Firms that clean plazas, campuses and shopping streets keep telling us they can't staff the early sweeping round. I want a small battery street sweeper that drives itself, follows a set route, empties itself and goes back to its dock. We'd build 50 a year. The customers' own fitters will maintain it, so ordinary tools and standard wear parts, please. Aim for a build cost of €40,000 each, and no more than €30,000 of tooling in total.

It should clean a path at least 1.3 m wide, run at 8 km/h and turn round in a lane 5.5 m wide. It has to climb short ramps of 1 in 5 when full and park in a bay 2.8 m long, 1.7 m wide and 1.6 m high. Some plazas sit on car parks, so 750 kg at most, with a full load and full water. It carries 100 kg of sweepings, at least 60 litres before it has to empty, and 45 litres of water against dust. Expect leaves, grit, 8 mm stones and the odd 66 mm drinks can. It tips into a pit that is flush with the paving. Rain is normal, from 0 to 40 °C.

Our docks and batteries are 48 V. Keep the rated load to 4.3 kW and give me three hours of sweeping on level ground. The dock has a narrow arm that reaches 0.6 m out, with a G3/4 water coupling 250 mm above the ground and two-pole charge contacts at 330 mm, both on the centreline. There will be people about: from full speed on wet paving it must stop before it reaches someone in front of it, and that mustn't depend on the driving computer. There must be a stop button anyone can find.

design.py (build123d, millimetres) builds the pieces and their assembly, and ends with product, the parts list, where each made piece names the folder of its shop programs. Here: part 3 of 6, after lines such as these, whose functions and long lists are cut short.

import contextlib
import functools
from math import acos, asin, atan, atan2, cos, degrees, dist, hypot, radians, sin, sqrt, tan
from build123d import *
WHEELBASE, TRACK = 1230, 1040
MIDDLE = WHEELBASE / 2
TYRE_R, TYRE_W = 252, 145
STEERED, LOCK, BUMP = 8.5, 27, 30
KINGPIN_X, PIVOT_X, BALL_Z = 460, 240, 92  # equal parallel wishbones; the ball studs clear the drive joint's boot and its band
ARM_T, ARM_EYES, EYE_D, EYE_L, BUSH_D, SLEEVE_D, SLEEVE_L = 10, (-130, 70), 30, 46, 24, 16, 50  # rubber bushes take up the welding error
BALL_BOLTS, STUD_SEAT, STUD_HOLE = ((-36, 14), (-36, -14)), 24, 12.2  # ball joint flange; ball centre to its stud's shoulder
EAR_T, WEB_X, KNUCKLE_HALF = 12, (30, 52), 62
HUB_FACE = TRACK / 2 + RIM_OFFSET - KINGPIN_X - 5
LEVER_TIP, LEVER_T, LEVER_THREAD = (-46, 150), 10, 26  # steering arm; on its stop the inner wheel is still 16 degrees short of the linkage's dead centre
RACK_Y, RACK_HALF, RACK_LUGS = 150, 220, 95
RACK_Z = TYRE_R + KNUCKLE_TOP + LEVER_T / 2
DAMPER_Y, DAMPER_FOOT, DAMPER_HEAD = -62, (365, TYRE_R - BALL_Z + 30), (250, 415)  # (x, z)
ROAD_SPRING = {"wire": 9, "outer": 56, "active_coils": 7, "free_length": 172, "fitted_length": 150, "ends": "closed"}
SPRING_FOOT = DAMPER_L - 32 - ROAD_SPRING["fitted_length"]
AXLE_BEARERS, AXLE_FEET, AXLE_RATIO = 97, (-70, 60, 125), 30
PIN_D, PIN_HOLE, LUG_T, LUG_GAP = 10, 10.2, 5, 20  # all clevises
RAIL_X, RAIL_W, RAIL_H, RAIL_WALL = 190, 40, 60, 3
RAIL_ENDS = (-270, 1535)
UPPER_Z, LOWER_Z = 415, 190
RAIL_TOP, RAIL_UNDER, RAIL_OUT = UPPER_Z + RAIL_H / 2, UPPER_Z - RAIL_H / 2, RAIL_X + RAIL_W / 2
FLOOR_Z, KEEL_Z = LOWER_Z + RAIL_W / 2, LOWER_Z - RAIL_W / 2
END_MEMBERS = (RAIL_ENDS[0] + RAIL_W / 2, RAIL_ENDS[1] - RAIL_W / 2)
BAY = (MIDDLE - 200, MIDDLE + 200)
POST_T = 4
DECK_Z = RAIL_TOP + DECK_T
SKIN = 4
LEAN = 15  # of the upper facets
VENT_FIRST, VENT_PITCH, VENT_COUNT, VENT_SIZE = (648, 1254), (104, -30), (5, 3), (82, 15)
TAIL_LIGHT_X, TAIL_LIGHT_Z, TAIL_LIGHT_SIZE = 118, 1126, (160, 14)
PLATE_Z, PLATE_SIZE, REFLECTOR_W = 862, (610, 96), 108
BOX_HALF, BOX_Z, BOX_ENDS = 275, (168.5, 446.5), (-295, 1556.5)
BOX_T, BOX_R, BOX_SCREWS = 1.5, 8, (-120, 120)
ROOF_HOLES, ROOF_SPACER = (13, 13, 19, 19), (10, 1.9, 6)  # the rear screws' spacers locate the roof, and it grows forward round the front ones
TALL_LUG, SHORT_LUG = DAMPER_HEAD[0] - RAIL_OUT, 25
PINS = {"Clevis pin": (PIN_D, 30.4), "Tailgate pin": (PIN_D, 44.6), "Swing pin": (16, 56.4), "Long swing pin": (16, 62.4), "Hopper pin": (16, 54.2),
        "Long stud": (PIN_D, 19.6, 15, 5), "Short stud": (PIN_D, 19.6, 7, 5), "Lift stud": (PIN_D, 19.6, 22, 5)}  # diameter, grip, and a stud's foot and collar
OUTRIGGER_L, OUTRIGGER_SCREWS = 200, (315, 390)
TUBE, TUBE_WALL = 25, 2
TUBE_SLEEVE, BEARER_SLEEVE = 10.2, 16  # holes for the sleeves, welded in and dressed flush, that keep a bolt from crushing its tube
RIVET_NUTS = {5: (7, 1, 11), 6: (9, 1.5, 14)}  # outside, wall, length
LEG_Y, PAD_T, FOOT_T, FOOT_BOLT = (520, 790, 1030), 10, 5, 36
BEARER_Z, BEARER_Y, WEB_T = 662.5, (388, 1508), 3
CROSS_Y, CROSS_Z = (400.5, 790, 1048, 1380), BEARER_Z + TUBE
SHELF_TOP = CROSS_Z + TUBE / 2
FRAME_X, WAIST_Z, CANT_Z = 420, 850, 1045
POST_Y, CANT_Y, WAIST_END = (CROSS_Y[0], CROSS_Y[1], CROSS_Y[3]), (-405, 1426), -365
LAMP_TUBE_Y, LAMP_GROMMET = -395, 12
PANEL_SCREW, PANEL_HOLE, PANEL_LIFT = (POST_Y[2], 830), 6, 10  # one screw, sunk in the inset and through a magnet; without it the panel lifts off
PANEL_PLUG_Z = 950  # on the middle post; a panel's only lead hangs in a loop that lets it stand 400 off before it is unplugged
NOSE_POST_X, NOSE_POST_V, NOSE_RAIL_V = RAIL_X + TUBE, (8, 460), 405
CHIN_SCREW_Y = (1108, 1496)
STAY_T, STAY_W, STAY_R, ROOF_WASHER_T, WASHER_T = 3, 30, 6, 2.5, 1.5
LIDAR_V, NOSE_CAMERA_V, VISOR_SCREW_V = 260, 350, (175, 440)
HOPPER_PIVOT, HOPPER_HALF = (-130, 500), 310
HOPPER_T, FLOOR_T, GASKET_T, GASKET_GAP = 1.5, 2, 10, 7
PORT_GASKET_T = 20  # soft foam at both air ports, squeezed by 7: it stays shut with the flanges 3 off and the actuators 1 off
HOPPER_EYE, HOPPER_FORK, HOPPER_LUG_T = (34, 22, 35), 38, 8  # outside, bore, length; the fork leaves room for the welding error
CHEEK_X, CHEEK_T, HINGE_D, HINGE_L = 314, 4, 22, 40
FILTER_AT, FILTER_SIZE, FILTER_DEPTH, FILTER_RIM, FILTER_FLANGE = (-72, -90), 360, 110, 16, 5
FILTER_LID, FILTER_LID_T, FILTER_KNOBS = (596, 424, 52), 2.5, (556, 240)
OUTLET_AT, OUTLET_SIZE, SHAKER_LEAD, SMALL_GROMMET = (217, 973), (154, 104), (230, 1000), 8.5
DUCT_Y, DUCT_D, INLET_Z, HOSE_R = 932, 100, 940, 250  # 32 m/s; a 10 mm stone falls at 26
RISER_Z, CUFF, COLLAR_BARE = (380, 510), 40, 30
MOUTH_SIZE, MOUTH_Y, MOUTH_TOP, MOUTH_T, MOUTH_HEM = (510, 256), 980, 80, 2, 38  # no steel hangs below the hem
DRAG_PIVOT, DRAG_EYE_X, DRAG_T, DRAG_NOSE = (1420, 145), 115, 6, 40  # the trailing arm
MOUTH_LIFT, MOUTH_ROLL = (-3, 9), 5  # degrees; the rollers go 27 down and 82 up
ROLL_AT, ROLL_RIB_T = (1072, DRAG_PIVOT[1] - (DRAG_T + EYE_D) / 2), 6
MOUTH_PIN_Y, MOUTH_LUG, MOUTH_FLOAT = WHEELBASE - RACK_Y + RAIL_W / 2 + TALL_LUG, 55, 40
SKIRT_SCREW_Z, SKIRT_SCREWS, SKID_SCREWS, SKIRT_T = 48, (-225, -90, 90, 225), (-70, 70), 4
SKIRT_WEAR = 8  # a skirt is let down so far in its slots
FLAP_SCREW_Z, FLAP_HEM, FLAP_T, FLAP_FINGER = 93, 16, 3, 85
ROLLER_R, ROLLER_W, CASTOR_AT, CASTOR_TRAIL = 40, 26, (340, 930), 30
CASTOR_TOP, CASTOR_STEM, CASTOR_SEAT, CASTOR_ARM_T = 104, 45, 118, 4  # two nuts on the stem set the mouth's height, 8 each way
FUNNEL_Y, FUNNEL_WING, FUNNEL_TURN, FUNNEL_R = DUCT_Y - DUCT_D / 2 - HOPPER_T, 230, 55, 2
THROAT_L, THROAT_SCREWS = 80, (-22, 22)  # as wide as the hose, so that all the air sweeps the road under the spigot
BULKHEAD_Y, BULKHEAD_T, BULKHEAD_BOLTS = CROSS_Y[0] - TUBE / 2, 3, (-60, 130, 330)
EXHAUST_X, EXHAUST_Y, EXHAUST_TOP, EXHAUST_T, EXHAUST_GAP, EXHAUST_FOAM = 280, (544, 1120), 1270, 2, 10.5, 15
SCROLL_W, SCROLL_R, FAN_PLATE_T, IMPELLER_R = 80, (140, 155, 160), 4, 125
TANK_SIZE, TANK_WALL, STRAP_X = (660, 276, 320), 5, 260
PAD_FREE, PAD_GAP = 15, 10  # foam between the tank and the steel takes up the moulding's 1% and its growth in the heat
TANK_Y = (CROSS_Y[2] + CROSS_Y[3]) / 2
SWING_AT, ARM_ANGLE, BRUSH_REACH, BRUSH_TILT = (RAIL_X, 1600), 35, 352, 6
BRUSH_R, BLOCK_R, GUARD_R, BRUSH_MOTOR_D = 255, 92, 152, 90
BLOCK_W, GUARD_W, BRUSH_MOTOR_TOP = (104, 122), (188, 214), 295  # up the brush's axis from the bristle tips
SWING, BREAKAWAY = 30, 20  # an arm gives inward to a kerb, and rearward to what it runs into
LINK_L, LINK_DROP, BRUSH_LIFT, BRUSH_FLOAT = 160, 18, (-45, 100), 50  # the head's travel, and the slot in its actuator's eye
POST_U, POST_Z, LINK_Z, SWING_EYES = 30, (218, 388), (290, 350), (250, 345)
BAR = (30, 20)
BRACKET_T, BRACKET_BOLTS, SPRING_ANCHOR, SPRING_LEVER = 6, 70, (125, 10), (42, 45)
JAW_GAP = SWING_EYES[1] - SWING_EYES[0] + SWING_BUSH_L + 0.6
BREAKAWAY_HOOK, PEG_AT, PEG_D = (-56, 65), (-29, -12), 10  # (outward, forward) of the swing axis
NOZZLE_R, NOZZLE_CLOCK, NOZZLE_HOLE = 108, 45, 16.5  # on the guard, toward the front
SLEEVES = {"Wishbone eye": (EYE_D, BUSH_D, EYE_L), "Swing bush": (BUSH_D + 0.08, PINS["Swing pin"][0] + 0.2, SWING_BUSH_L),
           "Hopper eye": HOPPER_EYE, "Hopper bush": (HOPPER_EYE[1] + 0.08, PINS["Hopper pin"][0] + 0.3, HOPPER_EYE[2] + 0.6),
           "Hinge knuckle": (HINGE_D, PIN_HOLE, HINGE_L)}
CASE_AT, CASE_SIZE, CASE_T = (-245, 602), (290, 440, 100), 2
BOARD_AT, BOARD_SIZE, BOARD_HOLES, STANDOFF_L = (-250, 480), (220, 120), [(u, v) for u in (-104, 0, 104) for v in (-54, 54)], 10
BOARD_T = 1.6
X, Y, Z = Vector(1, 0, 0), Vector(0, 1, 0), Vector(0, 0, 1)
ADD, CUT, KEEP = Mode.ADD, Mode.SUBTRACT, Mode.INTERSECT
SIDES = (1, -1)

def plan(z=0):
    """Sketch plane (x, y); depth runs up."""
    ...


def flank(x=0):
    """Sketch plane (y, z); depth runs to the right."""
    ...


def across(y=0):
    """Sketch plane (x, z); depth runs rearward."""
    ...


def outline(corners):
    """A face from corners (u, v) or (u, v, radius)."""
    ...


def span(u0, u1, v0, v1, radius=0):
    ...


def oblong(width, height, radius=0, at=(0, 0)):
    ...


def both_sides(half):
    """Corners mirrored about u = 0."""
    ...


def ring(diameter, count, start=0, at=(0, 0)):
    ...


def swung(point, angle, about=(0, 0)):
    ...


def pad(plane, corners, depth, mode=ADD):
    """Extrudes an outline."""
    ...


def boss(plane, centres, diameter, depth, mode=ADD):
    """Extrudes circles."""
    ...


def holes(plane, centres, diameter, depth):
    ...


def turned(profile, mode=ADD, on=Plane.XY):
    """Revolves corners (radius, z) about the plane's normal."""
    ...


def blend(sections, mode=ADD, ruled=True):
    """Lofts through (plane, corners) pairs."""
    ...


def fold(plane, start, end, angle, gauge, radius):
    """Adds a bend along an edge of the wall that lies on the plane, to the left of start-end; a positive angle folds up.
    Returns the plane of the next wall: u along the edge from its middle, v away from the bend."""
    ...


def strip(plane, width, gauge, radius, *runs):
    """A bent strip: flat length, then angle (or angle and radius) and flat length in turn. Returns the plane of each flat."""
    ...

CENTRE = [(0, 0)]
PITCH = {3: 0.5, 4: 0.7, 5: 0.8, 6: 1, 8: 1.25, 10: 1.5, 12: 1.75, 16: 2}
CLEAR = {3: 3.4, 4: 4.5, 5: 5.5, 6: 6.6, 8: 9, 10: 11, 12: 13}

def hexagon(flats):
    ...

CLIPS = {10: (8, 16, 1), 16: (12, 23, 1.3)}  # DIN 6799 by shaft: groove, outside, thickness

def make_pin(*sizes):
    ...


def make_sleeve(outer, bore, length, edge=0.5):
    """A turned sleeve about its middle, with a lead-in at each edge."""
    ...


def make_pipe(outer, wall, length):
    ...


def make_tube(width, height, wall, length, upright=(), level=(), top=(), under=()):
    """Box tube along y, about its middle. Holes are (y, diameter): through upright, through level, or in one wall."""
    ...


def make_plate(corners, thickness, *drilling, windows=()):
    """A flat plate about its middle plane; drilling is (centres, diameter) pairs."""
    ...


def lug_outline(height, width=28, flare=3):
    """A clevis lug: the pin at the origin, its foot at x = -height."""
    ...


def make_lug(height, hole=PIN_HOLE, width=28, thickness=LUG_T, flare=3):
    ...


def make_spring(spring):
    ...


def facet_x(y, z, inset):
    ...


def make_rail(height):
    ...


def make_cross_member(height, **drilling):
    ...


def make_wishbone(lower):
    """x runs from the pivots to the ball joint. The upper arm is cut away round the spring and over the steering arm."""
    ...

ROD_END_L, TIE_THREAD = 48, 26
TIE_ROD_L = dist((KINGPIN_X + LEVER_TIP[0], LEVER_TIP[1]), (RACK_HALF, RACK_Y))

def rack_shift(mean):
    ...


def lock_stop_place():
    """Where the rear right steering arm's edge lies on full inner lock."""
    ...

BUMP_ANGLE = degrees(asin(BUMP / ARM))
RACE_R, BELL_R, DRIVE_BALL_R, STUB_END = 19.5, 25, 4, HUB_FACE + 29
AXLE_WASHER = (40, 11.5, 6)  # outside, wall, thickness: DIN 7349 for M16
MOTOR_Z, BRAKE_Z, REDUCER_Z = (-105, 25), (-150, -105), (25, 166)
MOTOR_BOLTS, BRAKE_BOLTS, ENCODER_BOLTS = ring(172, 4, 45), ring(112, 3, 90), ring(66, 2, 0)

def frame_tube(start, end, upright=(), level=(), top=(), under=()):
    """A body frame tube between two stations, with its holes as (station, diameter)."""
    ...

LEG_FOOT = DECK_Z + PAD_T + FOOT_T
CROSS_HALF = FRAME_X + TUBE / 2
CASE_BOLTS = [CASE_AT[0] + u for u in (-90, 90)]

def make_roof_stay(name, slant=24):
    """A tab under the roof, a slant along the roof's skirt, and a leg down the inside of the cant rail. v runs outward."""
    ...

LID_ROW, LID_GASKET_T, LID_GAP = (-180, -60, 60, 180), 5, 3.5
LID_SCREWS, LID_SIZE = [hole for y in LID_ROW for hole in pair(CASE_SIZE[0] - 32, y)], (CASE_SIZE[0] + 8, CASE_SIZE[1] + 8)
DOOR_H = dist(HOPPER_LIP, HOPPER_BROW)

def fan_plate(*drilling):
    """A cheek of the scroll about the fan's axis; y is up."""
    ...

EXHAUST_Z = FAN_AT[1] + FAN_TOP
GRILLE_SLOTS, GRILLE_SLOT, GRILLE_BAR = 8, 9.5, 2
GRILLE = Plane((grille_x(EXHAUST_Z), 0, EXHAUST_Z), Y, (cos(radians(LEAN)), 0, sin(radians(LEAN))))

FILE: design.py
def behind_vents(y0, y1, z0, z1, radius):
    """An outline on the grille, square behind that part of the side panel."""
    low, high = (GRILLE.to_local_coords(Vector(facet_x(y0, z, SKIN), 0, z)).Y for z in (z0, z1))
    return span(y0, y1, round(low), round(high), radius)


VENT_Z = (VENT_FIRST[1] + (VENT_COUNT[1] - 1) * VENT_PITCH[1] - VENT_SIZE[1] / 2, VENT_FIRST[1] + VENT_SIZE[1] / 2)
VENT_Y = (VENT_FIRST[0] - VENT_SIZE[0] / 2, VENT_FIRST[0] + (VENT_COUNT[0] - 1) * VENT_PITCH[0] + VENT_SIZE[0] / 2)


def make_fan_grille():
    """Bars behind each column of vents keep fingers from the impeller."""
    starts = [VENT_Y[0] - 4 + column * VENT_PITCH[0] + k * (GRILLE_SLOT + GRILLE_BAR) for column in range(VENT_COUNT[0]) for k in range(GRILLE_SLOTS)]
    return make_plate(span(*EXHAUST_Y, 1, (EXHAUST_TOP - EXHAUST_Z) / cos(radians(LEAN)) + 1, 3), EXHAUST_T,
                      windows=[behind_vents(y, y + GRILLE_SLOT, VENT_Z[0] - 6, VENT_Z[1] + 1, 1) for y in starts])


def make_exhaust_gasket():
    """Of soft open-cell foam, which presses on the panel with about 35 N in all."""
    (y0, y1), (z0, z1) = VENT_Y, VENT_Z
    return make_plate(behind_vents(y0 - 16, y1 + 14, z0 - 18, z1 + 11, 8), EXHAUST_FOAM, windows=[behind_vents(y0 - 4, y1 + 4, z0 - 6, z1 + 1, 4)])


def make_fan_stator():
    """z runs from its face toward the impeller."""
    with BuildPart() as stator:
        turned([(10, 0), (55, 0), (55, -110), (58, -110), (58, -150, 6), (0, -150), (0, -100), (30.5, -100), (30.5, -12), (10, -12)])
        extrude([plan(-14).rotated((0, 0, 20 * k)) * outline(span(54, 62, -1.5, 1.5)) for k in range(18)], -90, dir=Z)
        boss(plan(), CENTRE, 49.8, 3)
        holes(plan(), CENTRE, 20, 3)
        holes(plan(), ring(85, 4, 45), 6, -11)
    return stator.part


def keyed(d, width, height, start, length, mode=ADD):
    """A shaft with its parallel key (DIN 6885), or the bore for it."""
    boss(plan(start), CENTRE, d, length, mode)
    pad(plan(start), span(0, d / 2 + height, -width / 2, width / 2), length, mode)


def make_fan_rotor():
    with BuildPart() as rotor:
        turned([(0, -99.9), (30, -99.9), (30, -12.1), (9.95, -12.1), (9.95, 14), (0, 14)])
        keyed(13.96, 5, 2, 14, 24)
        holes(plan(38), CENTRE, 6, -16)
    return rotor.part


def make_impeller():
    """Back plate, nine backward-leaning blades and a shroud."""
    r = IMPELLER_R
    with BuildPart() as impeller:
        turned([(0, 14), (r, 14), (r, 17), (20, 17), (16, 42), (0, 42)])
        blade = [(61, -2), (90, -23.5, 88), (106, -61), (108, -60), (92, -22, 90), (62, 0)]
        extrude([plan(17).rotated((0, 0, 40 * k)) * outline(blade) for k in range(9)], 53, dir=Z)
        turned([(r, 70), (r, 72), (72, 72), (72, 82), (70, 82), (70, 70)])
        keyed(14, 5.04, 2.3, 14, 25, CUT)
        holes(plan(14), CENTRE, CLEAR[6], 30)
    return impeller.part


def make_suction_hose():
    """Wire-ribbed hose from the riser to the inlet collar, with a tight cuff at each end."""
    r, foot, knee_z, knee_y = DUCT_D / 2, RISER_Z[1] - CUFF, INLET_Z - HOSE_R, DUCT_Y - HOSE_R
    bend, top = Axis((0, knee_y, knee_z), X), Plane((0, DUCT_Y, knee_z))
    with BuildPart() as hose:
        for end, length in ((Plane((0, DUCT_Y, foot)), knee_z - foot), (Plane((0, BULKHEAD_Y + COLLAR_BARE, INLET_Z), X, Y), knee_y - BULKHEAD_Y - COLLAR_BARE)):
            ribs = [c for z in range(CUFF + 10, int(length) - 10, 26) for c in ((r + 2, z), (r + 5, z + 2), (r + 5, z + 5), (r + 2, z + 7))]
            turned([(r, length), (r, CUFF), (r - 0.4, CUFF - 8), (r - 0.4, 8), (r, 0), (r + 2, 0), *ribs, (r + 2, length)], on=end)
        revolve(top * Face(Wire.make_circle(r + 2), [Wire.make_circle(r)]), bend, 90)
        rib = top * Solid.revolve(Plane.XZ * outline([(r + 1, -3.5), (r + 5, -1.5), (r + 5, 1.5), (r + 1, 3.5)]), 360, Axis.Z)
        add([rib.rotate(bend, angle) for angle in range(3, 90, 6)])
    return hose.part


def make_hose_clamp():
    r = DUCT_D / 2 + 2
    with BuildPart() as clamp:
        turned(span(r - 0.2, r + 0.8, -6, 6))
        boss(flank(-14), [(r + 5, 0)], 10, 28)
    return clamp.part

def make_mouth_hose():
    """Fabric over a wire helix, drawn half closed up, with a tight cuff at each end."""
    r, length = DUCT_D / 2, RISER_Z[0] + CUFF - MOUTH_TOP
    folds = [(r + 5 * (k % 2), CUFF + (length - 2 * CUFF) * k / 26) for k in range(27)]
    inside = [(r, 0), (r - 0.4, 8), (r - 0.4, CUFF - 8), *folds, (r - 0.4, length - CUFF + 8), (r - 0.4, length - 8), (r, length)]
    with BuildPart() as hose:
        turned([*inside, (r + 2, length), *[(radius + 2, z) for radius, z in reversed(folds)], (r + 2, 0)])
    return hose.part


def make_mouth():
    """A hood with three walls, open to the front, where a lip turns up for the flap; z runs up from its underside."""
    t, corner = MOUTH_T, 2 * MOUTH_T
    u, v = (size / 2 - corner for size in MOUTH_SIZE)
    a, b, drop = u - 0.5, v - 0.5, MOUTH_TOP - corner
    with BuildPart() as mouth:
        pad(plan(), both_sides([(a, -v), (a, -b), (u, -b), (u, b), (a, b), (a, v)]), t)
        for edge, spots in ((((u, b), (u, -b)), SKID_SCREWS), (((-u, -b), (-u, b)), SKID_SCREWS), (((a, -v), (-a, -v)), SKIRT_SCREWS)):
            wall = fold(plan(), *edge, -90, t, t)
            pad(wall, span(-dist(*edge) / 2, dist(*edge) / 2, 0, drop - MOUTH_HEM), t)
            holes(wall, [(spot, drop - SKIRT_SCREW_Z) for spot in spots], CLEAR[5], t)
        lip, row = fold(plan(), (-a, v), (a, v), 90, t, t), FLAP_SCREW_Z - MOUTH_TOP - t
        pad(lip, both_sides([(a, 0), (a, row + 9, 4)]), t)
        holes(lip, [(spot, row) for spot in SKIRT_SCREWS], CLEAR[5], t)
        holes(plan(), [(0, DUCT_Y - MOUTH_Y)], DUCT_D - 4, t)
    return mouth.part


def make_mouth_rib():
    """Carries the roll pin at its origin; its shoulders meet the arm at the ends of the roll."""
    foot, half = MOUTH_TOP - ROLL_AT[1], DRAG_NOSE - 5
    shoulder = (EYE_D / 2 - half * sin(radians(MOUTH_ROLL))) / cos(radians(MOUTH_ROLL))
    return make_plate(both_sides([(80, foot), (80, foot + 8, 3), (half, shoulder), (4, EYE_D / 2 - 0.8)]), ROLL_RIB_T, (CENTRE, 16.2))


def make_drag_arm():
    """An A that trails from two rubber bushes to the mouth's roll pin; the origin is on its hinge."""
    x, r, nose = DRAG_EYE_X, EYE_D / 2, ROLL_AT[0] - DRAG_PIVOT[0] - PINS["Long swing pin"][1] / 2
    return make_plate(both_sides([(12, -250, 10), (x - 20, -r - 15, 20), (x - 20, -r), (x + 20, -r), (x + 20, -r - 25, 30), (DRAG_NOSE, nose + 75, 60), (DRAG_NOSE, nose, 3)]), DRAG_T)


def make_drag_lug():
    return make_lug(KEEL_Z - DRAG_PIVOT[1], 12.4, 30, POST_T, 0)


def make_mouth_lug():
    """The arm is lifted by the top of this slot; at work the pin stands in its middle, and the mouth rides on its rollers."""
    slot = oblong(MOUTH_FLOAT + PIN_HOLE, PIN_HOLE, PIN_D / 2, (-MOUTH_FLOAT / 2, 0))
    return make_plate(lug_outline(MOUTH_LUG), LUG_T, windows=[slot])


def make_funnel():
    """Two wings lead the air, and what the brushes gather, into a throat round the spigot. z runs forward from its back, y down from its top."""
    t, r, screw_row = HOPPER_T, FUNNEL_R, MOUTH_TOP - MOUTH_T - SKIRT_SCREW_Z
    half, height, length = DUCT_D / 2 - r, MOUTH_TOP - MOUTH_T - MOUTH_HEM, THROAT_L - r
    with BuildPart() as funnel:
        pad(plan(), span(-half, half, 0, height), t)
        holes(plan(), [(u, screw_row) for u in THROAT_SCREWS], CLEAR[5], t)
        for side in SIDES:
            row = side * (height / 2 - screw_row)
            cheek = fold(plan(), *[(side * half, 0), (side * half, height)][::-side], 90, t, r)
            _, wing = strip(cheek, height, t, r, length, -FUNNEL_TURN, FUNNEL_WING)
            holes(cheek, [(row, THROAT_L / 2 - t - r + u) for u in THROAT_SCREWS], CLEAR[5], t)
            holes(wing, [(row, FUNNEL_WING / 2 + u) for u in SKID_SCREWS], CLEAR[5], t)
    return funnel.part


def funnel_faces():
    """Each outer face's skirt, its middle on the row of screws, and the way that it faces."""
    flank_x, knee_y = DUCT_D / 2 + HOPPER_T, THROAT_L + HOPPER_T
    wing = swung((flank_x, knee_y + FUNNEL_WING / 2), -FUNNEL_TURN, (flank_x + FUNNEL_R, knee_y))
    right = (("Throat skirt", (flank_x, THROAT_L / 2), (1, 0)), ("Funnel skirt", wing, swung((1, 0), -FUNNEL_TURN)))
    return [("Throat end skirt", Vector(0, FUNNEL_Y, SKIRT_SCREW_Z), -Y),
            *[(rubber, Vector(side * x, FUNNEL_Y + y, SKIRT_SCREW_Z), Vector(side * u, v)) for rubber, (x, y), (u, v) in right for side in SIDES]]


def screwed_strip(length, drop, places, thickness):
    return make_plate(span(-length / 2, length / 2, -drop, 9, 3), thickness, ([(u, 0) for u in places], CLEAR[5]))


def skirt(length, drop, places):
    slots = [oblong(CLEAR[5], CLEAR[5] + SKIRT_WEAR, 2.5, (u, SKIRT_WEAR / 2)) for u in places]
    return make_plate(span(-length / 2, length / 2, -drop, 9 + SKIRT_WEAR, 3), SKIRT_T, windows=slots)


def make_castor_arm():
    """Steps down from a castor's stem, at the origin, to the mouth's roof; v runs inward."""
    t, r = CASTOR_ARM_T, 5
    with BuildPart() as arm:
        strip(Plane((0, -20, 0)), 60, t, r, CASTOR_AT[0] - MOUTH_SIZE[0] / 2 + 10, -90, CASTOR_SEAT - MOUTH_TOP - t - 2 * r, 90, 100)
        holes(plan(), CENTRE, CLEAR[12], t)
    return arm.part


CASTOR_RACE = (88, 96)  # z of the fork's crown, between the two ball races


def make_castor_stem():
    """The castor stands on z = 0 and swivels about z."""
    low, high = CASTOR_RACE
    with BuildPart() as stem:
        turned([(0, low - 3), (17, low - 3), (17, low), (10, low), (10, high), (24, high), (22, high + 3), (6, high + 3), (6, CASTOR_TOP + CASTOR_STEM - 1),
                (5, CASTOR_TOP + CASTOR_STEM), (0, CASTOR_TOP + CASTOR_STEM)])
        pad(plan(high), hexagon(19), CASTOR_TOP - high)
    return stem.part


def make_castor_fork():
    low, high, inner = CASTOR_RACE[0] + 0.05, CASTOR_RACE[1] - 0.05, ROLLER_W / 2 + 5
    with BuildPart() as fork:
        pad(plan(low), span(-inner - 3, inner + 3, -28, 24), high - low)
        holes(plan(low), CENTRE, 20.1, high - low)
        for side in SIDES:
            pad(flank(side * inner), [(-28, low), (-CASTOR_TRAIL - 14, ROLLER_R - 10, 9), (8 - CASTOR_TRAIL, ROLLER_R - 10, 9), (24, low)], side * 3)
        boss(flank(-inner - 6), [(-CASTOR_TRAIL, ROLLER_R)], 12, 2 * inner + 12)
    return fork.part


def make_mouth_roller():
    """The castor's wheel, with its tyre and two sealed ball bearings."""
    w = ROLLER_W / 2
    half = [(ROLLER_R, w, 6), (ROLLER_R - 12, w), (ROLLER_R - 14, w - 5), (16, w - 5), (14, w + 4.9), (6.05, w + 4.9)]
    with BuildPart() as roller:
        turned([*half, *[(c[0], -c[1], *c[2:]) for c in reversed(half)]])
    return roller.part


# ======== Water
TANK_RIBS = (-100, 100)
TANK_PORT_D, TANK_PORTS = 22, ((-150, 1), (150, 1), (150, -1))  # x, and top or bottom: filler, vent with level switch, outlet


@functools.cache
def tank_body(inset=0):
    width, length, height = TANK_SIZE
    with BuildPart() as body:
        Box(width - 2 * inset, length - 2 * inset, height - 2 * inset)
        fillet(body.edges(), 30 - inset)
        for x in TANK_RIBS:
            mouth, root = (half + inset * tan(atan2(6, 14) / 2) for half in (22, 8))
            pad(flank(x - mouth), oblong(length + 2, height + 2), 2 * mouth, CUT)
            blend([(flank(x + u), oblong(length - 2 * (inset + d), height - 2 * (inset + d), 30 - inset - d)) for u, d in ((-mouth, 0), (-root, 6), (root, 6), (mouth, 0))])
    return body.part


def make_water_tank():
    with BuildPart() as tank:
        add(tank_body())
        add(tank_body(TANK_WALL), mode=CUT)
        for x, way in TANK_PORTS:
            holes(plan(), [(x, 0)], TANK_PORT_D, way * TANK_SIZE[2])
    return tank.part


def make_tank_strap():
    t, r, foot = 1.5, 30 + PAD_GAP, 26
    length, height = TANK_SIZE[1] + 2 * PAD_GAP, TANK_SIZE[2] + PAD_GAP
    rise = height - TUBE - r - 2 * t
    with BuildPart() as strap:
        strip(Plane((0, -length / 2 - 2 * t - foot, 0)), 25, t, t, foot, 90, rise, (-90, r), length - 2 * r, (-90, r), rise, 90, foot)
        holes(plan(), [(0, y - TANK_Y) for y in CROSS_Y[2:]], 7, t)
    return strap.part


def make_tank_pad():
    return make_plate(oblong(200, 24, 2), PAD_FREE)


# ======== Brushes
HEAD_U, HEAD_DROP = POST_U + LINK_L * cos(radians(LINK_DROP)), LINK_L * sin(radians(LINK_DROP))
BRUSH_LOWERED, BRUSH_RAISED = (LINK_DROP + degrees(asin((lift - HEAD_DROP) / LINK_L)) for lift in BRUSH_LIFT)
HEAD_MID = sum(LINK_Z) / 2 - HEAD_DROP
BRUSH_AXIS = Plane((BRUSH_REACH, 0, BRUSH_R * sin(radians(BRUSH_TILT)))).rotated((0, BRUSH_TILT, 0))
MOTOR_SEAT, BRUSH_MOTOR_BOLTS, BLOCK_BOLTS = GUARD_W[1] + 6, ring(76, 4, 45), ring(80, 3, 60)


def post_notch(low, high):
    """The corners of a notch whose shoulders meet the post at these two angles."""
    side = BAR[1] / 2
    return [(*swung((44, -side), low), 2), swung((10, -side), low), (*swung((14.5, -3), low), 6), (*swung((15, 0), (low + high) / 2), 6), (*swung((14.5, 3), high), 6),
            swung((10, side), high), (*swung((40, side), high), 2)]


def make_brush_bracket():
    """Two jaws for the swing pins; their shoulders stop the post at both ends. z runs forward, x outward."""
    t, reach = BRACKET_T, SWING_AT[1] - BOX_ENDS[1]
    half, root = JAW_GAP / 2 - 8, t + 8 - reach
    jaw = [(-42, root), (86, root), (86, -16, 8), (48, -12, 4), *post_notch(ARM_ANGLE - BREAKAWAY, ARM_ANGLE + SWING), (-42, 14, 10)]
    with BuildPart() as bracket:
        pad(plan(), span(-42, 86, -half, half), t)
        holes(plan(), [(0, way * BRACKET_BOLTS / 2) for way in SIDES], CLEAR[10], t)
        for way in SIDES:
            fold(plan(), *[(-42, way * half), (86, way * half)][::way], 90, t, 8)
            level = Plane((0, way * (half + 8), reach), X, -Y)
            pad(level, jaw, -way * t)
            holes(level, CENTRE, 16.2, -way * t)
            holes(level, [PEG_AT], PEG_D + 0.2, -way * t)
    return bracket.part


def make_quadrant():
    """The post's outer stop. The breakaway spring holds it on the peg, and lets it turn back when the brush strikes something."""
    (ax, ay), (hx, hy), heel = SPRING_ANCHOR, BREAKAWAY_HOOK, PEG_AT[1] + PEG_D / 2
    corners = [(-44, heel, 4), (-18, heel, 2), (-14, -18, 10), (ax + 13, ay - 12, 11), (ax + 13, ay + 14, 11), *post_notch(ARM_ANGLE, ARM_ANGLE + SWING + 2), (hx + 2, hy + 18, 12), (hx - 19, hy + 3, 12)]
    return make_plate(corners, BRACKET_T, (CENTRE, 16.2))


def make_stop_peg():
    """Plug-welded in the upper jaw."""
    with BuildPart() as peg:
        boss(plan(), CENTRE, PEG_D, 2 * BRACKET_T + 1)
    return peg.part


def make_bar(low, high, pins):
    """An upright bar with cross holes for the links."""
    with BuildPart() as bar:
        pad(plan(low), oblong(*BAR), high - low)
        holes(across(BAR[1]), [(0, z) for z in pins], PIN_HOLE, 2 * BAR[1])
    return bar.part


def make_brush_arm():
    """The plate from the head to the gearmotor, about the brush's axis."""
    root = (HEAD_U + BAR[0] / 2 - BRUSH_REACH - GUARD_W[1] * sin(radians(BRUSH_TILT))) / cos(radians(BRUSH_TILT))
    return make_plate([(root, -22), (52, -58, 48), (52, 58, 48), (root, 22)], 6, (CENTRE, 62.4), (BRUSH_MOTOR_BOLTS, CLEAR[6]))


def make_arm_rib():
    top = lambda u: BRUSH_AXIS.offset(MOTOR_SEAT).origin.Z + (BRUSH_AXIS.offset(MOTOR_SEAT).origin.X - u) * tan(radians(BRUSH_TILT))
    root, end = HEAD_U + BAR[0] / 2, BRUSH_REACH - 28
    return make_plate([(root, top(root)), (end, top(end)), (end, top(end) + 36, 8), (root, top(root) + 44)], 6)


def make_brush_motor():
    """Pancake motor above its flange, planetary gear below."""
    r = BRUSH_MOTOR_D / 2
    with BuildPart() as motor:
        turned([(12.5, 164), (31, 164), (31, MOTOR_SEAT), (r, MOTOR_SEAT), (r, BRUSH_MOTOR_TOP - 18), (r - 3, BRUSH_MOTOR_TOP - 16), (r - 3, BRUSH_MOTOR_TOP, 8), (0, BRUSH_MOTOR_TOP), (0, 205),
                (22, 205), (22, 190), (12.5, 190)])
        holes(plan(MOTOR_SEAT), BRUSH_MOTOR_BOLTS, 6, 14)
    return motor.part


def make_brush_shaft():
    with BuildPart() as shaft:
        turned([(0, 158), (12.45, 158), (12.45, 190.1), (21.9, 190.1), (21.9, 204.9), (0, 204.9)])
        keyed(19.96, 5.96, 2.5, BLOCK_W[1] + 1, 35)
        holes(plan(BLOCK_W[1]), CENTRE, 8, 21)
    return shaft.part


BRUSH_HUB, BRUSH_FLANGE, KEYWAY = (40, 20, 36), (98, 10), (6, 12.8)  # outside, bore, length; diameter, thickness; width, reach


def make_brush_hub():
    """Its keyway is to DIN 6885."""
    (neck, bore, length), (rim, t) = BRUSH_HUB, BRUSH_FLANGE
    with BuildPart() as hub:
        turned([(bore / 2, 0.5), (bore / 2 + 0.5, 0), (rim / 2 - 0.5, 0), (rim / 2, 0.5), (rim / 2, t), (neck / 2, t, 2), (neck / 2, length - 1), (neck / 2 - 1, length),
                (bore / 2 + 0.5, length), (bore / 2, length - 0.5)])
        pad(plan(), span(0, KEYWAY[1], -KEYWAY[0] / 2, KEYWAY[0] / 2), length, CUT)
        holes(plan(), BLOCK_BOLTS, 6, t)
    return hub.part


GUARD_T, GUARD_HOLE = 1.5, 63
GUARD_MANDREL = [(0, 0), (70, 0), (GUARD_R - 22, 8), (GUARD_R - 14, 15), (GUARD_R - 7, 16), (GUARD_R - 3.5, 18.5), (GUARD_R - GUARD_T, 25)]


def guard_outside():
    inside = [Vector(*point) for point in GUARD_MANDREL]
    normals = [(b - a).normalized().cross(Z) for a, b in zip(inside, inside[1:])]
    return [tuple(p + (m + n) * (GUARD_T / (1 + m.dot(n))))[:2] for p, m, n in zip(inside, normals[:1] + normals, normals + normals[-1:])]


def nozzle_seat():
    """On the inside of the guard's cone."""
    (r0, z0), (r1, z1) = GUARD_MANDREL[1:3]
    out = Vector(*swung((1, 0), NOZZLE_CLOCK))
    return Plane(out * NOZZLE_R + Z * (z0 + (z1 - z0) * (NOZZLE_R - r0) / (r1 - r0)), Z.cross(out), Z * (r1 - r0) - out * (z1 - z0))


def make_brush_guard():
    """A spun dish with a stepped rim; z runs down from the inside of its crown."""
    with BuildPart() as guard:
        turned(GUARD_MANDREL + guard_outside()[::-1])
        holes(plan(), CENTRE, GUARD_HOLE, -GUARD_T)
        holes(plan(), BRUSH_MOTOR_BOLTS, CLEAR[6], -GUARD_T)
        holes(nozzle_seat().offset(2), CENTRE, NOZZLE_HOLE, -6)
    return guard.part


def make_guard_edge():
    """A rubber switch strip round the guard's rim."""
    (r0, z0), (r1, z1) = guard_outside()[-2:]
    with BuildPart() as edge:
        turned([(r0, z0), (r1, z1), (r1, z1 + 4), (r1 + 12, z1 + 4, 5), (r1 + 12, z0 - 3, 5), (r0, z0 - 3)])
    return edge.part


def make_disc_brush():
    """A block with an anti-wrap cup, and two rows of tufts."""
    low, high = BLOCK_W
    with BuildPart() as brush:
        turned([(4.5, low), (BLOCK_R, low), (BLOCK_R + 3, high + 6), (114, 152), (114, 176), (110, 176), (110, 154), (BLOCK_R - 4, high), (4.5, high)])
        holes(plan(low), BLOCK_BOLTS, CLEAR[6], high - low)
        for root, tip, count in ((BLOCK_R - 3, BRUSH_R, 60), (BLOCK_R - 24, BRUSH_R - 56, 36)):
            tuft = Solid.revolve(Plane.XZ * outline([(root, low), (root - 16, low), (tip - 28, 0), (tip, 0)]), 300 / count, Axis.Z)
            add([tuft.rotate(Axis.Z, 360 * k / count) for k in range(count)])
    return brush.part


def make_extension_spring(length, outer, wire):
    """From eye to eye along x, as fitted."""
    r, eye_r, neck = outer / 2, PIN_D / 2, 0.8 * outer
    with BuildPart() as spring:
        turned(span(r - wire, r, neck, length - neck), on=flank())
        for x, way in ((0, 1), (length, -1)):
            turned(span(eye_r, eye_r + wire, -wire / 2, wire / 2, 1), on=Plane((x, 0, 0)))
            pad(plan(0.1 - wire / 2), [(x, eye_r + 0.2), (x + way * (neck + 2), r - wire + 0.2), (x + way * (neck + 2), r - 0.2), (x, eye_r + wire - 0.2)], wire - 0.2)
    return spring.part


def make_swing_spring():
    """125 N as fitted (7.4 N m) and 240 N on the inner stop: 450 MPa in the coils and 870 in the eyes, of the wire's 1790."""
    return make_extension_spring(dist(SPRING_ANCHOR, swung(SPRING_LEVER, ARM_ANGLE)), 30, 3.5)


def make_breakaway_spring():
    return make_extension_spring(2 * (SWING_AT[0] + BREAKAWAY_HOOK[0]), 32, 5)


def make_sweeping_controller():
    """The bare board."""
    with BuildPart() as board:
        pad(plan(), oblong(*BOARD_SIZE), BOARD_T)
        holes(plan(), BOARD_HOLES, 3.2, BOARD_T)
    return board.part


# ======== Tubes, plates, pins and sleeves by their sizes
def make_upper_rail():
    return make_rail(RAIL_H)


def make_lower_rail():
    return make_rail(RAIL_W)


def make_upper_cross_member():
    return make_cross_member(RAIL_H)


def make_lower_cross_member():
    return make_cross_member(RAIL_W)


def make_upper_end_member():
    return make_cross_member(RAIL_H, top=[(x, RIVET_NUTS[6][0]) for x in BOX_SCREWS])


def make_lower_end_member():
    return make_cross_member(RAIL_W, under=[(x, RIVET_NUTS[6][0]) for x in BOX_SCREWS])


def make_rack_member():
    return make_cross_member(RAIL_H, upright=[(side * RACK_LUGS, BEARER_SLEEVE) for side in SIDES])


def make_rack_sleeve():
    return make_pipe(BEARER_SLEEVE, 2.5, RAIL_H)


def make_axle_bearer():
    return make_cross_member(RAIL_W, upright=[(x, BEARER_SLEEVE) for x in AXLE_FEET])


def make_bearer_sleeve():
    return make_pipe(BEARER_SLEEVE, 2.5, RAIL_W)


def make_frame_upright():
    return make_tube(RAIL_W, RAIL_W, RAIL_WALL, RAIL_UNDER - FLOOR_Z)


def make_tall_lug():
    return make_lug(TALL_LUG, flare=11)


def make_short_lug():
    return make_lug(SHORT_LUG)


def make_lower_wishbone():
    return make_wishbone(True)


def make_upper_wishbone():
    return make_wishbone(False)


def make_wishbone_eye():
    return make_sleeve(*SLEEVES["Wishbone eye"])


def make_wishbone_bush():
    return make_sleeve(BUSH_D + 0.08, SLEEVE_D, EYE_L)


def make_pivot_sleeve():
    return make_sleeve(SLEEVE_D - 0.1, 12.2, SLEEVE_L)


def make_clevis_pin():
    return make_pin(*PINS["Clevis pin"])


def make_road_spring():
    return make_spring(ROAD_SPRING)


def make_outrigger():
    return make_tube(RAIL_W, RAIL_W, RAIL_WALL, OUTRIGGER_L, top=[(x - RAIL_OUT - OUTRIGGER_L / 2, RIVET_NUTS[6][0]) for x in OUTRIGGER_SCREWS])


def make_riser():
    return make_pipe(DUCT_D, 2, RISER_Z[1] - RISER_Z[0])


def make_bracket_block():
    return make_plate(oblong(30, 110), 20, ([(0, way * BRACKET_BOLTS / 2) for way in SIDES], 10))


def make_mount_pad():
    return make_plate(span(-20, 20, -FOOT_BOLT - 20, 20, 5), PAD_T, ([(0, -FOOT_BOLT)], 10))


def make_hopper_lug():
    return make_lug(HOPPER_PIVOT[1] - DECK_Z, 16.2, 44, HOPPER_LUG_T)


def make_bearer():
    return frame_tube(*BEARER_Y, under=[(CHIN_SCREW_Y[1], RIVET_NUTS[5][0])])


def make_bulkhead_tube():
    return frame_tube(-CROSS_HALF, CROSS_HALF, [(x, TUBE_SLEEVE) for x in CASE_BOLTS], [(x, TUBE_SLEEVE) for x in BULKHEAD_BOLTS])


def make_head_tube():
    return frame_tube(-CROSS_HALF, CROSS_HALF, level=[(x, TUBE_SLEEVE) for x in BULKHEAD_BOLTS])


def make_case_tube():
    return frame_tube(-CROSS_HALF, CROSS_HALF, [(x, TUBE_SLEEVE) for x in CASE_BOLTS])


def make_tank_tube():
    return frame_tube(-CROSS_HALF, CROSS_HALF, [(side * STRAP_X, TUBE_SLEEVE) for side in SIDES])


def make_tank_stop():
    return frame_tube(CROSS_Y[2] + TUBE / 2, CROSS_Y[3] - TUBE / 2)


def make_body_leg():
    return frame_tube(LEG_FOOT, BEARER_Z - TUBE / 2)


def make_body_foot():
    return make_plate(span(-20, 20, -FOOT_BOLT - 16, 20, 5), FOOT_T, ([(0, -FOOT_BOLT)], CLEAR[10]))


def make_body_post():
    return frame_tube(SHELF_TOP, CANT_Z - TUBE / 2)


def make_middle_post():
    return frame_tube(SHELF_TOP, CANT_Z - TUBE / 2, under=[(PANEL_PLUG_Z, RIVET_NUTS[5][0])])


def make_front_post():
    return frame_tube(SHELF_TOP, CANT_Z - TUBE / 2, level=[(PANEL_SCREW[1], RIVET_NUTS[5][0])])


def make_waist_rail():
    return frame_tube(WAIST_END, BULKHEAD_Y)


def make_cant_rail():
    return frame_tube(*CANT_Y)


def make_tail_tie():
    return frame_tube(WAIST_Z + TUBE / 2, CANT_Z - TUBE / 2)


def make_lamp_prop():
    return frame_tube(CANT_Z + TUBE / 2, TAIL_LIGHT_Z - TUBE / 2)


def make_lamp_tube():
    return frame_tube(-CROSS_HALF, CROSS_HALF, level=[(side * TAIL_LIGHT_X, LAMP_GROMMET) for side in SIDES])


def make_nose_post():
    return frame_tube(*NOSE_POST_V, top=[(v, RIVET_NUTS[5][0]) for v in VISOR_SCREW_V])


def make_tube_sleeve():
    return make_pipe(TUBE_SLEEVE - 0.2, 1.5, TUBE)


def make_nose_rail():
    return frame_tube(TUBE / 2 - FRAME_X, FRAME_X - TUBE / 2)


def make_rear_roof_stay():
    return make_roof_stay("Rear roof stay")


def make_middle_roof_stay():
    return make_roof_stay("Middle roof stay", 170)


def make_front_roof_stay():
    return make_roof_stay("Front roof stay")


def make_roof_washer():
    return make_plate(oblong(28, 28, 6), ROOF_WASHER_T, (CENTRE, ROOF_SPACER[0] + 0.4))


def make_rear_plate():
    return make_plate(oblong(*PLATE_SIZE, 3), 4)


def make_hopper_eye():
    return make_sleeve(*SLEEVES["Hopper eye"])


def make_hopper_bush():
    return make_sleeve(*SLEEVES["Hopper bush"])


def make_hopper_pin():
    return make_pin(*PINS["Hopper pin"])


def make_hinge_knuckle():
    return make_sleeve(*SLEEVES["Hinge knuckle"])


def make_stud_pad():
    return make_plate(oblong(150, 60, 20), LUG_T, (CENTRE, 20.2))


def make_tailgate_pin():
    return make_pin(*PINS["Tailgate pin"])


def make_long_stud():
    return make_pin(*PINS["Long stud"])


def make_short_stud():
    return make_pin(*PINS["Short stud"])


def make_tailgate_gasket():
    return make_plate(span(0.5 - CHEEK_X, CHEEK_X - 0.5, -10, DOOR_H + 8, 4), GASKET_T, windows=[span(18 - CHEEK_X, CHEEK_X - 18, 12, DOOR_H - 12, 6)])


def make_spigot():
    return make_pipe(DUCT_D, 2, CUFF)


def make_funnel_skirt():
    return skirt(FUNNEL_WING - 3, SKIRT_SCREW_Z - 2, SKID_SCREWS)


def make_throat_skirt():
    return skirt(THROAT_L, SKIRT_SCREW_Z - 2, THROAT_SCREWS)


def make_throat_end_skirt():
    return skirt(DUCT_D + 2 * (HOPPER_T + SKIRT_T), SKIRT_SCREW_Z - 2, THROAT_SCREWS)


def make_rear_skirt():
    return skirt(MOUTH_SIZE[0], SKIRT_SCREW_Z - 4, SKIRT_SCREWS)


def make_front_flap():
    """Slit into fingers, which a can or a bottle pushes aside."""
    half, drop = MOUTH_SIZE[0] // 2, FLAP_SCREW_Z - FLAP_HEM
    with BuildPart() as flap:
        add(screwed_strip(2 * half, drop, SKIRT_SCREWS, FLAP_T))
        for u in range(FLAP_FINGER - half, half, FLAP_FINGER):
            pad(plan(-FLAP_T), span(u - 1, u + 1, -drop, -13), 2 * FLAP_T, CUT)
    return flap.part


def make_side_skirt():
    return skirt(MOUTH_SIZE[1] - 2, SKIRT_SCREW_Z - 4, SKID_SCREWS)


def make_long_strip():
    return screwed_strip(MOUTH_SIZE[0] - 10, 9, SKIRT_SCREWS, 2)


def make_short_strip():
    return screwed_strip(FUNNEL_WING - 10, 9, SKID_SCREWS, 2)


def make_throat_strip():
    return screwed_strip(THROAT_L - 12, 9, THROAT_SCREWS, 2)


def frame_plate(width, height, rim, thickness):
    """A flat frame round an opening of these sizes."""
    return make_plate(oblong(width + 2 * rim, height + 2 * rim, 8), thickness, windows=[oblong(width, height, 4)])


def make_filter_gasket():
    return frame_plate(*OUTLET_SIZE, 14, PORT_GASKET_T)


def make_outlet_flange():
    return frame_plate(*OUTLET_SIZE, 16, FILTER_FLANGE)


def make_filter_lid_gasket():
    return frame_plate(FILTER_LID[0] - 18, FILTER_LID[1] - 18, 15, GASKET_T)


def make_inlet_gasket():
    return make_plate(oblong(DUCT_D + 32, DUCT_D + 32, 60), PORT_GASKET_T, (CENTRE, DUCT_D))


def make_inlet_flange():
    return make_plate(oblong(DUCT_D + 44, DUCT_D + 44, 60), FILTER_FLANGE, (CENTRE, DUCT_D - 4))


def make_inlet_collar():
    return make_pipe(DUCT_D, 2, CUFF + COLLAR_BARE)


def make_fan_inlet_plate():
    return fan_plate((CENTRE, 138))


def make_fan_motor_plate():
    return fan_plate((CENTRE, 50.2), (ring(85, 4, 45), CLEAR[6]), ([(16, -161)], 6))  # the last hole drains the scroll


def make_fan_spacer():
    return make_pipe(12, 2.5, SCROLL_W)


def make_brush_post():
    return make_bar(*POST_Z, LINK_Z)


def make_brush_head():
    return make_bar(-45, 45, [z - sum(LINK_Z) / 2 for z in LINK_Z])


def make_brush_link():
    return make_plate(span(-13, LINK_L + 13, -13, 13, 12), LUG_T, ([(0, 0), (LINK_L, 0)], PIN_HOLE))


def make_spring_lever():
    return make_plate([(POST_U - 15, -10), (POST_U + 22, -10, 8), (SPRING_LEVER[0] + 20, SPRING_LEVER[1] + 8, 12), (SPRING_LEVER[0] - 8, SPRING_LEVER[1] + 20, 12), (POST_U - 15, 10)], LUG_T)


def make_swing_pin():
    return make_pin(*PINS["Swing pin"])


def make_long_swing_pin():
    return make_pin(*PINS["Long swing pin"])


def make_lift_stud():
    return make_pin(*PINS["Lift stud"])


def make_swing_bush():
    return make_sleeve(*SLEEVES["Swing bush"])


def make_case_lid():
    return make_plate(oblong(*LID_SIZE, 4), CASE_T, (LID_SCREWS, CLEAR[4]))


def make_case_gasket():
    return make_plate(oblong(*LID_SIZE, 4), LID_GASKET_T, (LID_SCREWS, CLEAR[4]), windows=[oblong(LID_SIZE[0] - 56, LID_SIZE[1] - 24, 4)])


# ======== Laying out: each copy's place, body, joins and step of assembly
pieces, places, bodies = {}, {}, {"chassis": []}
joins, joints, loops, stops, couples, springs, slings, drives, cables, order = ([] for _ in range(10))
benches = [order]
CLEAR_OF_ALL = 2600


def made(name, material, finish, threads=(), **more):
    pieces[name] = {"folder": name.lower().replace(" ", "_"), "material": material, "finish": finish, **({"threads": list(threads)} if threads else {}), **more}


def bought(name, what, material, finish, grams, threads=(), **more):
    pieces[name] = {"bought": what, "material": material, "finish": finish, "grams": grams, **({"threads": list(threads)} if threads else {}), **more}


def thread(plane, centres, d, depth, male=False, pitch=None):
    return [{"male": male, "d": d, "pitch": pitch or PITCH[d], "from": plane.from_local_coords((u, v, 0)), "to": plane.from_local_coords((u, v, depth))} for u, v in centres]


def left_hand(threads):
    return [{**one, "left": True} for one in threads]


def at(origin, normal=Z, along=None):
    """A place: where a piece's origin, z and x lie."""
    return Plane(origin, along or (Y if abs(normal.X) > 0.5 else X).project_to_plane(Plane((0, 0, 0), z_dir=normal)), normal)


def within(frame, place):
    """A place given in the frame's coordinates."""
    return Plane(frame.location * place.location)


def put(piece, place, body="chassis", **held):
    """Places a copy; held names its joins, such as weld=[copies]."""
    places.setdefault(piece, []).append(place.location)
    copy = f"{piece}-{len(places[piece])}"
    bodies.setdefault(body, []).append(copy)
    joins.extend([copy, other, how] for how, others in held.items() for other in ([others] if isinstance(others, str) else others))
    return copy


def step(copies, way=None, travel=CLEAR_OF_ALL):
    """way is the direction that the copies come from, or a list of moves from their place outward."""
    how = {} if way is None else {"path": way} if isinstance(way, list) else {"from": way, "travel": travel}
    benches[-1].append({"put": list(copies), **how})
    return copies


def fit(piece, place, way=None, body="chassis", travel=CLEAR_OF_ALL, **held):
    return step([put(piece, place, body, **held)], way, travel)[0]


@contextlib.contextmanager
def aside(name, way, travel=CLEAR_OF_ALL):
    """What is fitted inside is built on a bench of its own, then put in as one."""
    benches.append([])
    yield
    steps = benches.pop()
    benches[-1].append({"group": name, "steps": steps})
    step(["@" + name], way, travel)

def way_out(face, travel, then):
    """Straight off the face; then gives further moves, the last of them a direction that leads out."""
    return ([face.z_dir * travel, *then[:-1], then[-1] * CLEAR_OF_ALL], 0) if then else (face.z_dir, travel)


def screws(standard, d, length, face, centres=CENTRE, body="chassis", then=()):
    """Screws whose heads bear on the face; those without a lock nut go in with medium thread locker."""
    piece = f"{SCREW_NAMES[standard]} M{d}x{length}"
    pieces[piece] = {"bought": f"{standard} M{d}x{length}", **({"finish": "blackened steel"} if standard == BUTTON else {})}
    return step([put(piece, within(face, at((u, v, 0))), body) for u, v in centres], *way_out(face, length + 2, then))


def nuts(d, face, centres=CENTRE, body="chassis", then=()):
    pieces[f"Lock nut M{d}"] = {"bought": f"ISO7040 M{d}"}
    return step([put(f"Lock nut M{d}", within(face, at((u, v, 0))), body) for u, v in centres], *way_out(face, 1.6 * d, then))


def behind(face, depth):
    """The far face of what is so thick."""
    return Plane(face.offset(-depth).origin, face.x_dir, -face.z_dir)


def bolts(standard, d, length, face, grip, centres=CENTRE, body="chassis", then=(), heads_then=()):
    screws(standard, d, length, face, centres, body, heads_then)
    nuts(d, behind(face, grip), [(u, -v) for u, v in centres], body, then)


def clinch_nuts(d, face, centres, sheet, then=()):
    pieces[f"Clinch nut M{d}"] = {"bought": f"CLINCH M{d}"}
    step([put(f"Clinch nut M{d}", within(face, at((u, v, 0))), press=sheet) for u, v in centres], *way_out(face, 10, then))


def clip(piece, head, body="chassis"):
    """The clip of a pin or stud whose head bears on the plane."""
    d, grip = PINS[piece][:2]
    fit(f"Clip {CLIPS[d][0]}", behind(head, grip + 0.45), -head.x_dir, body, 2 * d)


def pin(piece, middle, body="chassis", then=None):
    """A headed pin through a clevis, from the side of the plane's normal, and its clip."""
    grip = PINS[piece][1]
    fit(piece, middle.offset(grip / 2), [middle.z_dir * (grip + 8), then * CLEAR_OF_ALL] if then else middle.z_dir, body, grip + 8)
    clip(piece, middle.offset(grip / 2), body)


def panel_mount(piece, face, thickness, nut, body="chassis"):
    """A fitting with a threaded barrel, through a wall and held by its nut."""
    copy = fit(piece, face, face.z_dir, body, 80)
    fit(nut, behind(face, thickness), -face.z_dir, body, 30)
    return copy


def clevis(lug, middle, on, body="chassis", pitch=LUG_GAP + LUG_T, way=None):
    """Two lugs welded on; the plane's x points away from their foot."""
    return step([put(lug, middle.offset(side * pitch / 2), body, weld=on) for side in SIDES], way or middle.x_dir)


def pivot_bush(place, way, body, tube):
    """A rubber bush pressed into its eye; its inner sleeve is bolted fast to the chassis."""
    step([put("Wishbone bush", place, body, press=tube), put("Pivot sleeve", place)], way)


def joint(name, kind, on, moves, point, axis, limits=None, **more):
    joints.append({"name": name, "type": kind, "on": on, "moves": moves, "at": point, "axis": axis, **({"range": limits} if limits else {}), **more})


def drive(name, by, rated, peak, speed, **more):
    drives.append({"joint": name, "by": by, "rated": rated, "peak": peak, "speed": speed, **more})


def handed(side, end=1):
    """Takes a place at the rear right to the left (side -1) or the front (end -1). A flat piece is turned over; any other keeps its z and x."""
    def image(place, flat=False):
        flip = lambda v: Vector(side * v.X, end * v.Y, v.Z)
        return Plane(flip(place.origin) + Y * (1 - end) * MIDDLE, flip(place.x_dir), flip(place.z_dir) * (side * end if flat else 1))
    return image


def copies(piece, shape):
    return [place * shape for place in places[piece]]


CAP, BUTTON, HEX = "ISO4762", "ISO7380", "ISO4017"
SCREW_NAMES = {CAP: "Cap screw", BUTTON: "Button screw", HEX: "Hex bolt"}
SIDE_NAMES, END_NAMES = {1: "right", -1: "left"}, {1: "rear", -1: "front"}
STEEL, S355, STAINLESS, ALLOY, ALLOY_SHEET, ACETAL = "mild steel S235", "structural steel S355", "stainless steel 304", "aluminium 6061-T6", "aluminium 5052-H32", "acetal (POM)"
BLACK, GLOSS, SILVER, FRAME_GREY, DARK = "#1b1c1f paint", "#101216 paint", "#c4c6cc paint", "#4a4d52 paint", "#222326 plastic"


def weld_frame():
    length, crosswise = sum(RAIL_ENDS) / 2, lambda y, z: at((0, y, z), Z, -Y)
    lower = {1: fit("Lower rail", at((RAIL_X, length, LOWER_Z)))}
    members = [fit(piece, crosswise(y, LOWER_Z), Z, weld=lower[1]) for piece, ys in (("Lower end member", END_MEMBERS), ("Axle bearer", (-AXLE_BEARERS, AXLE_BEARERS)), ("Lower cross member", (*BAY, DRAG_PIVOT[0]))) for y in ys]
    step([put("Bearer sleeve", at((x, y, KEEL_Z)), weld=bearer) for y, bearer in zip((-AXLE_BEARERS, AXLE_BEARERS), members[2:]) for x in AXLE_FEET], Z)
    lower[-1] = fit("Lower rail", at((-RAIL_X, length, LOWER_Z)), -X, weld=members)
    upper, uprights = {}, {}
    for side in SIDES:
        uprights[side] = step([put("Frame upright", at((side * RAIL_X, y, (FLOOR_Z + RAIL_UNDER) / 2), Y), weld=lower[side]) for y in (*BAY, END_MEMBERS[1])], Z)
        upper[side] = fit("Upper rail", at((side * RAIL_X, length, UPPER_Z)), Z, weld=uprights[side])
    for piece, ys in (("Upper end member", END_MEMBERS), ("Rack member", (RACK_Y, WHEELBASE - RACK_Y)), ("Upper cross member", BAY)):
        step([put(piece, crosswise(y, UPPER_Z), weld=upper.values()) for y in ys], Z)
    for number, end in enumerate(SIDES, 1):
        for side in SIDES:
            image = handed(side, end)
            fit("Rack sleeve", image(at((RACK_LUGS, RACK_Y, RAIL_UNDER))), Z, weld=f"Rack member-{number}")
            step([put("Pivot post", at(image(at((RAIL_OUT, y, TYRE_R))).origin, X * side, Y * side), weld=[lower[side], upper[side]]) for y in ARM_EYES], X * side)
            clevis("Tall lug", image(at((DAMPER_HEAD[0], DAMPER_Y, DAMPER_HEAD[1]), Y, X)), upper[side])
    return weld_fittings(lower, upper, uprights, members[-1])


def fit_rear_drive():
    axle = at((0, 0, TYRE_R), X, Y)
    with aside("rear drive", [Z * 42, Y * -CLEAR_OF_ALL]):
        _, sun, _, left = step([put("Reducer case", axle), put("Reducer sun", axle, "traction rotor"), put("Right output", axle, "right output"), put("Left output", axle, "left output")])
        motor = step([put("Traction stator", axle), put("Traction rotor", axle, "traction rotor")], -X)
        screws(CAP, 8, 20, behind(axle, 10 - MOTOR_Z[1]), MOTOR_BOLTS)
        fit("Friction disc", axle, -X, "traction rotor")
        fit("Motor brake", axle, -X)
        screws(CAP, 6, 55, behind(axle, -BRAKE_Z[0]), [(u, -v) for u, v in BRAKE_BOLTS])
        fit("Motor encoder", axle, -X)
        screws(CAP, 4, 20, behind(axle, 13 - BRAKE_Z[0]), ENCODER_BOLTS)
    screws(HEX, 10, 55, behind(plan(KEEL_Z), 0), [(x, side * AXLE_BEARERS) for x in AXLE_FEET for side in SIDES])
    joint("traction rotor", "hinge", "chassis", "traction rotor", axle.origin, X)
    joint("traction", "hinge", "chassis", "left output", axle.origin, X)
    joint("right output", "hinge", "chassis", "right output", axle.origin, X)  # the open differential shares the torque and leaves this speed to the road
    drive("traction", motor, 180, 450, 510, brake=True)  # both outputs: 6.4 and 16 N m x 30 x 0.94; 8 km/h
    couples.append({"follows": "traction rotor", "drive": "traction", "ratio": AXLE_RATIO, "between": [sun, left], "unit": True})  # it follows the mean of both outputs


def fit_rack(end):
    name, image, shift = END_NAMES[end], handed(1, end), rack_shift(STEERED)
    centre = image(at((0, RACK_Y, RACK_Z)))
    rack = step([put("Rack housing", centre), put("Rack bar", image(at((shift, RACK_Y, RACK_Z))), f"{name} rack")], X)
    screws(HEX, 10, 80, image(at((0, RACK_Y, DECK_Z))), [(side * RACK_LUGS, 0) for side in SIDES])
    joint(f"{name} steering", "slide", "chassis", f"{name} rack", centre.origin, X, [-rack_shift(LOCK) - shift, rack_shift(LOCK) - shift])
    drive(f"{name} steering", rack, 1900, 3800, 56)  # 140 N m at each kingpin straight ahead, 105 at full lock; 23 degrees a second


def fit_wishbone(corner, image, level):
    """level: -1 the lower arm, 1 the upper; each ball stud points to the knuckle."""
    tier, z = "lower" if level < 0 else "upper", TYRE_R + level * BALL_Z
    body, outward = f"{corner} {tier} arm", image(plan()).x_dir
    eyes, ball = [image(at((PIVOT_X, y, z), Y * (1 if y > 0 else -1))) for y in ARM_EYES], image(at((KINGPIN_X, 0, z), Z * -level))
    with aside(body, Z * level):
        arm = fit(f"{tier.title()} wishbone", image(at((PIVOT_X, 0, z)), flat=True), None, body)
        tubes = step([put("Wishbone eye", place, body, weld=arm) for place in eyes], -outward)
        if level < 0:
            clevis("Short lug", image(at((DAMPER_FOOT[0], DAMPER_Y, DAMPER_FOOT[1]), Y, Z)), arm, body)
        else:
            fit("Steering stop", image(lock_stop_place(), flat=True), -Z, body, weld=arm)
        for place, tube in zip(eyes, tubes):
            pivot_bush(place, place.z_dir, body, tube)
        step([put("Ball joint housing", ball, body), put("Ball joint stud", ball, f"{corner} knuckle")], Z * level)
        screws(CAP, 8, 16, behind(ball, ARM_T / 2 + 5), BALL_BOLTS, body)
    fit("Flange nut M12", ball.offset(STUD_SEAT + EAR_T), ball.z_dir, f"{corner} knuckle", 19)
    joint(f"{corner} bump" if level < 0 else body, "hinge", "chassis", body, eyes[0].origin, outward.cross(Z), [-BUMP_ANGLE, BUMP_ANGLE] if level < 0 else None)
    return eyes, ball.origin


def fit_half_shaft(corner, side, hub):
    name, inner = SIDE_NAMES[side], at((side * PIVOT_X, 0, TYRE_R), X * -side, Z)
    outer = at(hub.origin, hub.z_dir, Z)
    step([put("Stub axle", outer, f"{corner} wheel"), put("Joint boot", outer, f"{corner} wheel"), put("Ball cage", outer, f"{name} ball cage"),
          put("Half shaft", at(inner.origin, X * side, Y), f"{name} half shaft"), put("Boot folds", at(outer.origin, X * side, Z), f"{name} half shaft"),
          put("Cardan cross", inner, f"{name} inner cross"), put("Inner yoke", inner, f"{name} output")], -hub.z_dir)
    fit("Axle washer", hub.offset(HUB_FACE), hub.z_dir, f"{corner} wheel")
    nuts(16, hub.offset(HUB_FACE + AXLE_WASHER[2]), body=f"{corner} wheel")
    joint(f"{name} inner cross", "hinge", f"{name} output", f"{name} inner cross", inner.origin, Y)
    joint(f"{name} half shaft", "hinge", f"{name} inner cross", f"{name} half shaft", inner.origin, Z)
    joint(f"{name} ball cage", "hinge", f"{name} half shaft", f"{name} ball cage", outer.origin, Z)
    bell = [f"{name} ball cage", f"{corner} wheel"]
    loops.append({"between": bell, "at": outer.origin + outer.y_dir * BELL_R, "axis": Z, "type": "slot", "along": outer.y_dir})
    loops.append({"between": bell, "at": outer.origin, "axis": outer.y_dir, "type": "ball"})


def fit_damper(corner, image):
    foot, head = (image(at((x, DAMPER_Y, z), Y, -X)) for x, z in (DAMPER_FOOT, DAMPER_HEAD))
    line = at(foot.origin, (head.origin - foot.origin).normalized(), Y.cross(head.origin - foot.origin))
    body, rod = f"{corner} damper", f"{corner} damper rod"
    with aside(f"{corner} coil-over", line.z_dir):
        damper = step([put("Damper body", line, body), put("Damper rod", line, rod)])
        spring = fit("Road spring", line.offset(SPRING_FOOT), -line.z_dir)
        fit("Spring collar", line.offset(SPRING_FOOT), -line.z_dir, body)
    pin("Clevis pin", foot, f"{corner} lower arm")
    joint(body, "hinge", f"{corner} lower arm", body, foot.origin, Y)
    joint(rod, "slide", body, rod, foot.origin, line.z_dir)
    loops.append({"between": [rod, "chassis"], "at": head.origin, "axis": Y})
    springs.append({"copy": spring, "from": [body, line.offset(SPRING_FOOT).origin], "to": [rod, line.offset(SPRING_FOOT + ROAD_SPRING["fitted_length"]).origin]})
    stops.extend({"joint": f"{corner} bump", "at": way * BUMP_ANGLE, "between": damper} for way in SIDES)
    return head


def fit_tie_rod(corner, rack, inner, outer):
    body, way = f"{corner} tie rod", (outer - inner).normalized()
    middle = (inner + outer) / 2 - Z * 3
    with aside(body, [Z * -32, way * 90], 0):
        fit("Tie rod", at(middle, way), None, body)
        for ball, owner, out, (nut, housing, stud) in ((inner, rack, -way, ("Inner jam nut", "Inner rod end housing", "Inner rod end stud")),
                                                       (outer, f"{corner} knuckle", way, ("Jam nut M12", "Rod end housing", "Rod end stud"))):
            fit(nut, at(middle + out * (TIE_ROD_L / 2 - ROD_END_L), -out), out, body)
            step([put(housing, at(ball, Z, -out), body), put(stud, at(ball), owner)], out)
    for ball, owner in ((inner, rack), (outer, f"{corner} knuckle")):
        fit("Flange nut M12", at(ball).offset(STUD_SEAT + LEVER_T), Z, owner, 19)
    joint(body, "ball", rack, body, inner, way)
    loops.append({"between": [body, f"{corner} knuckle"], "at": outer, "axis": Z, "type": "ball"})
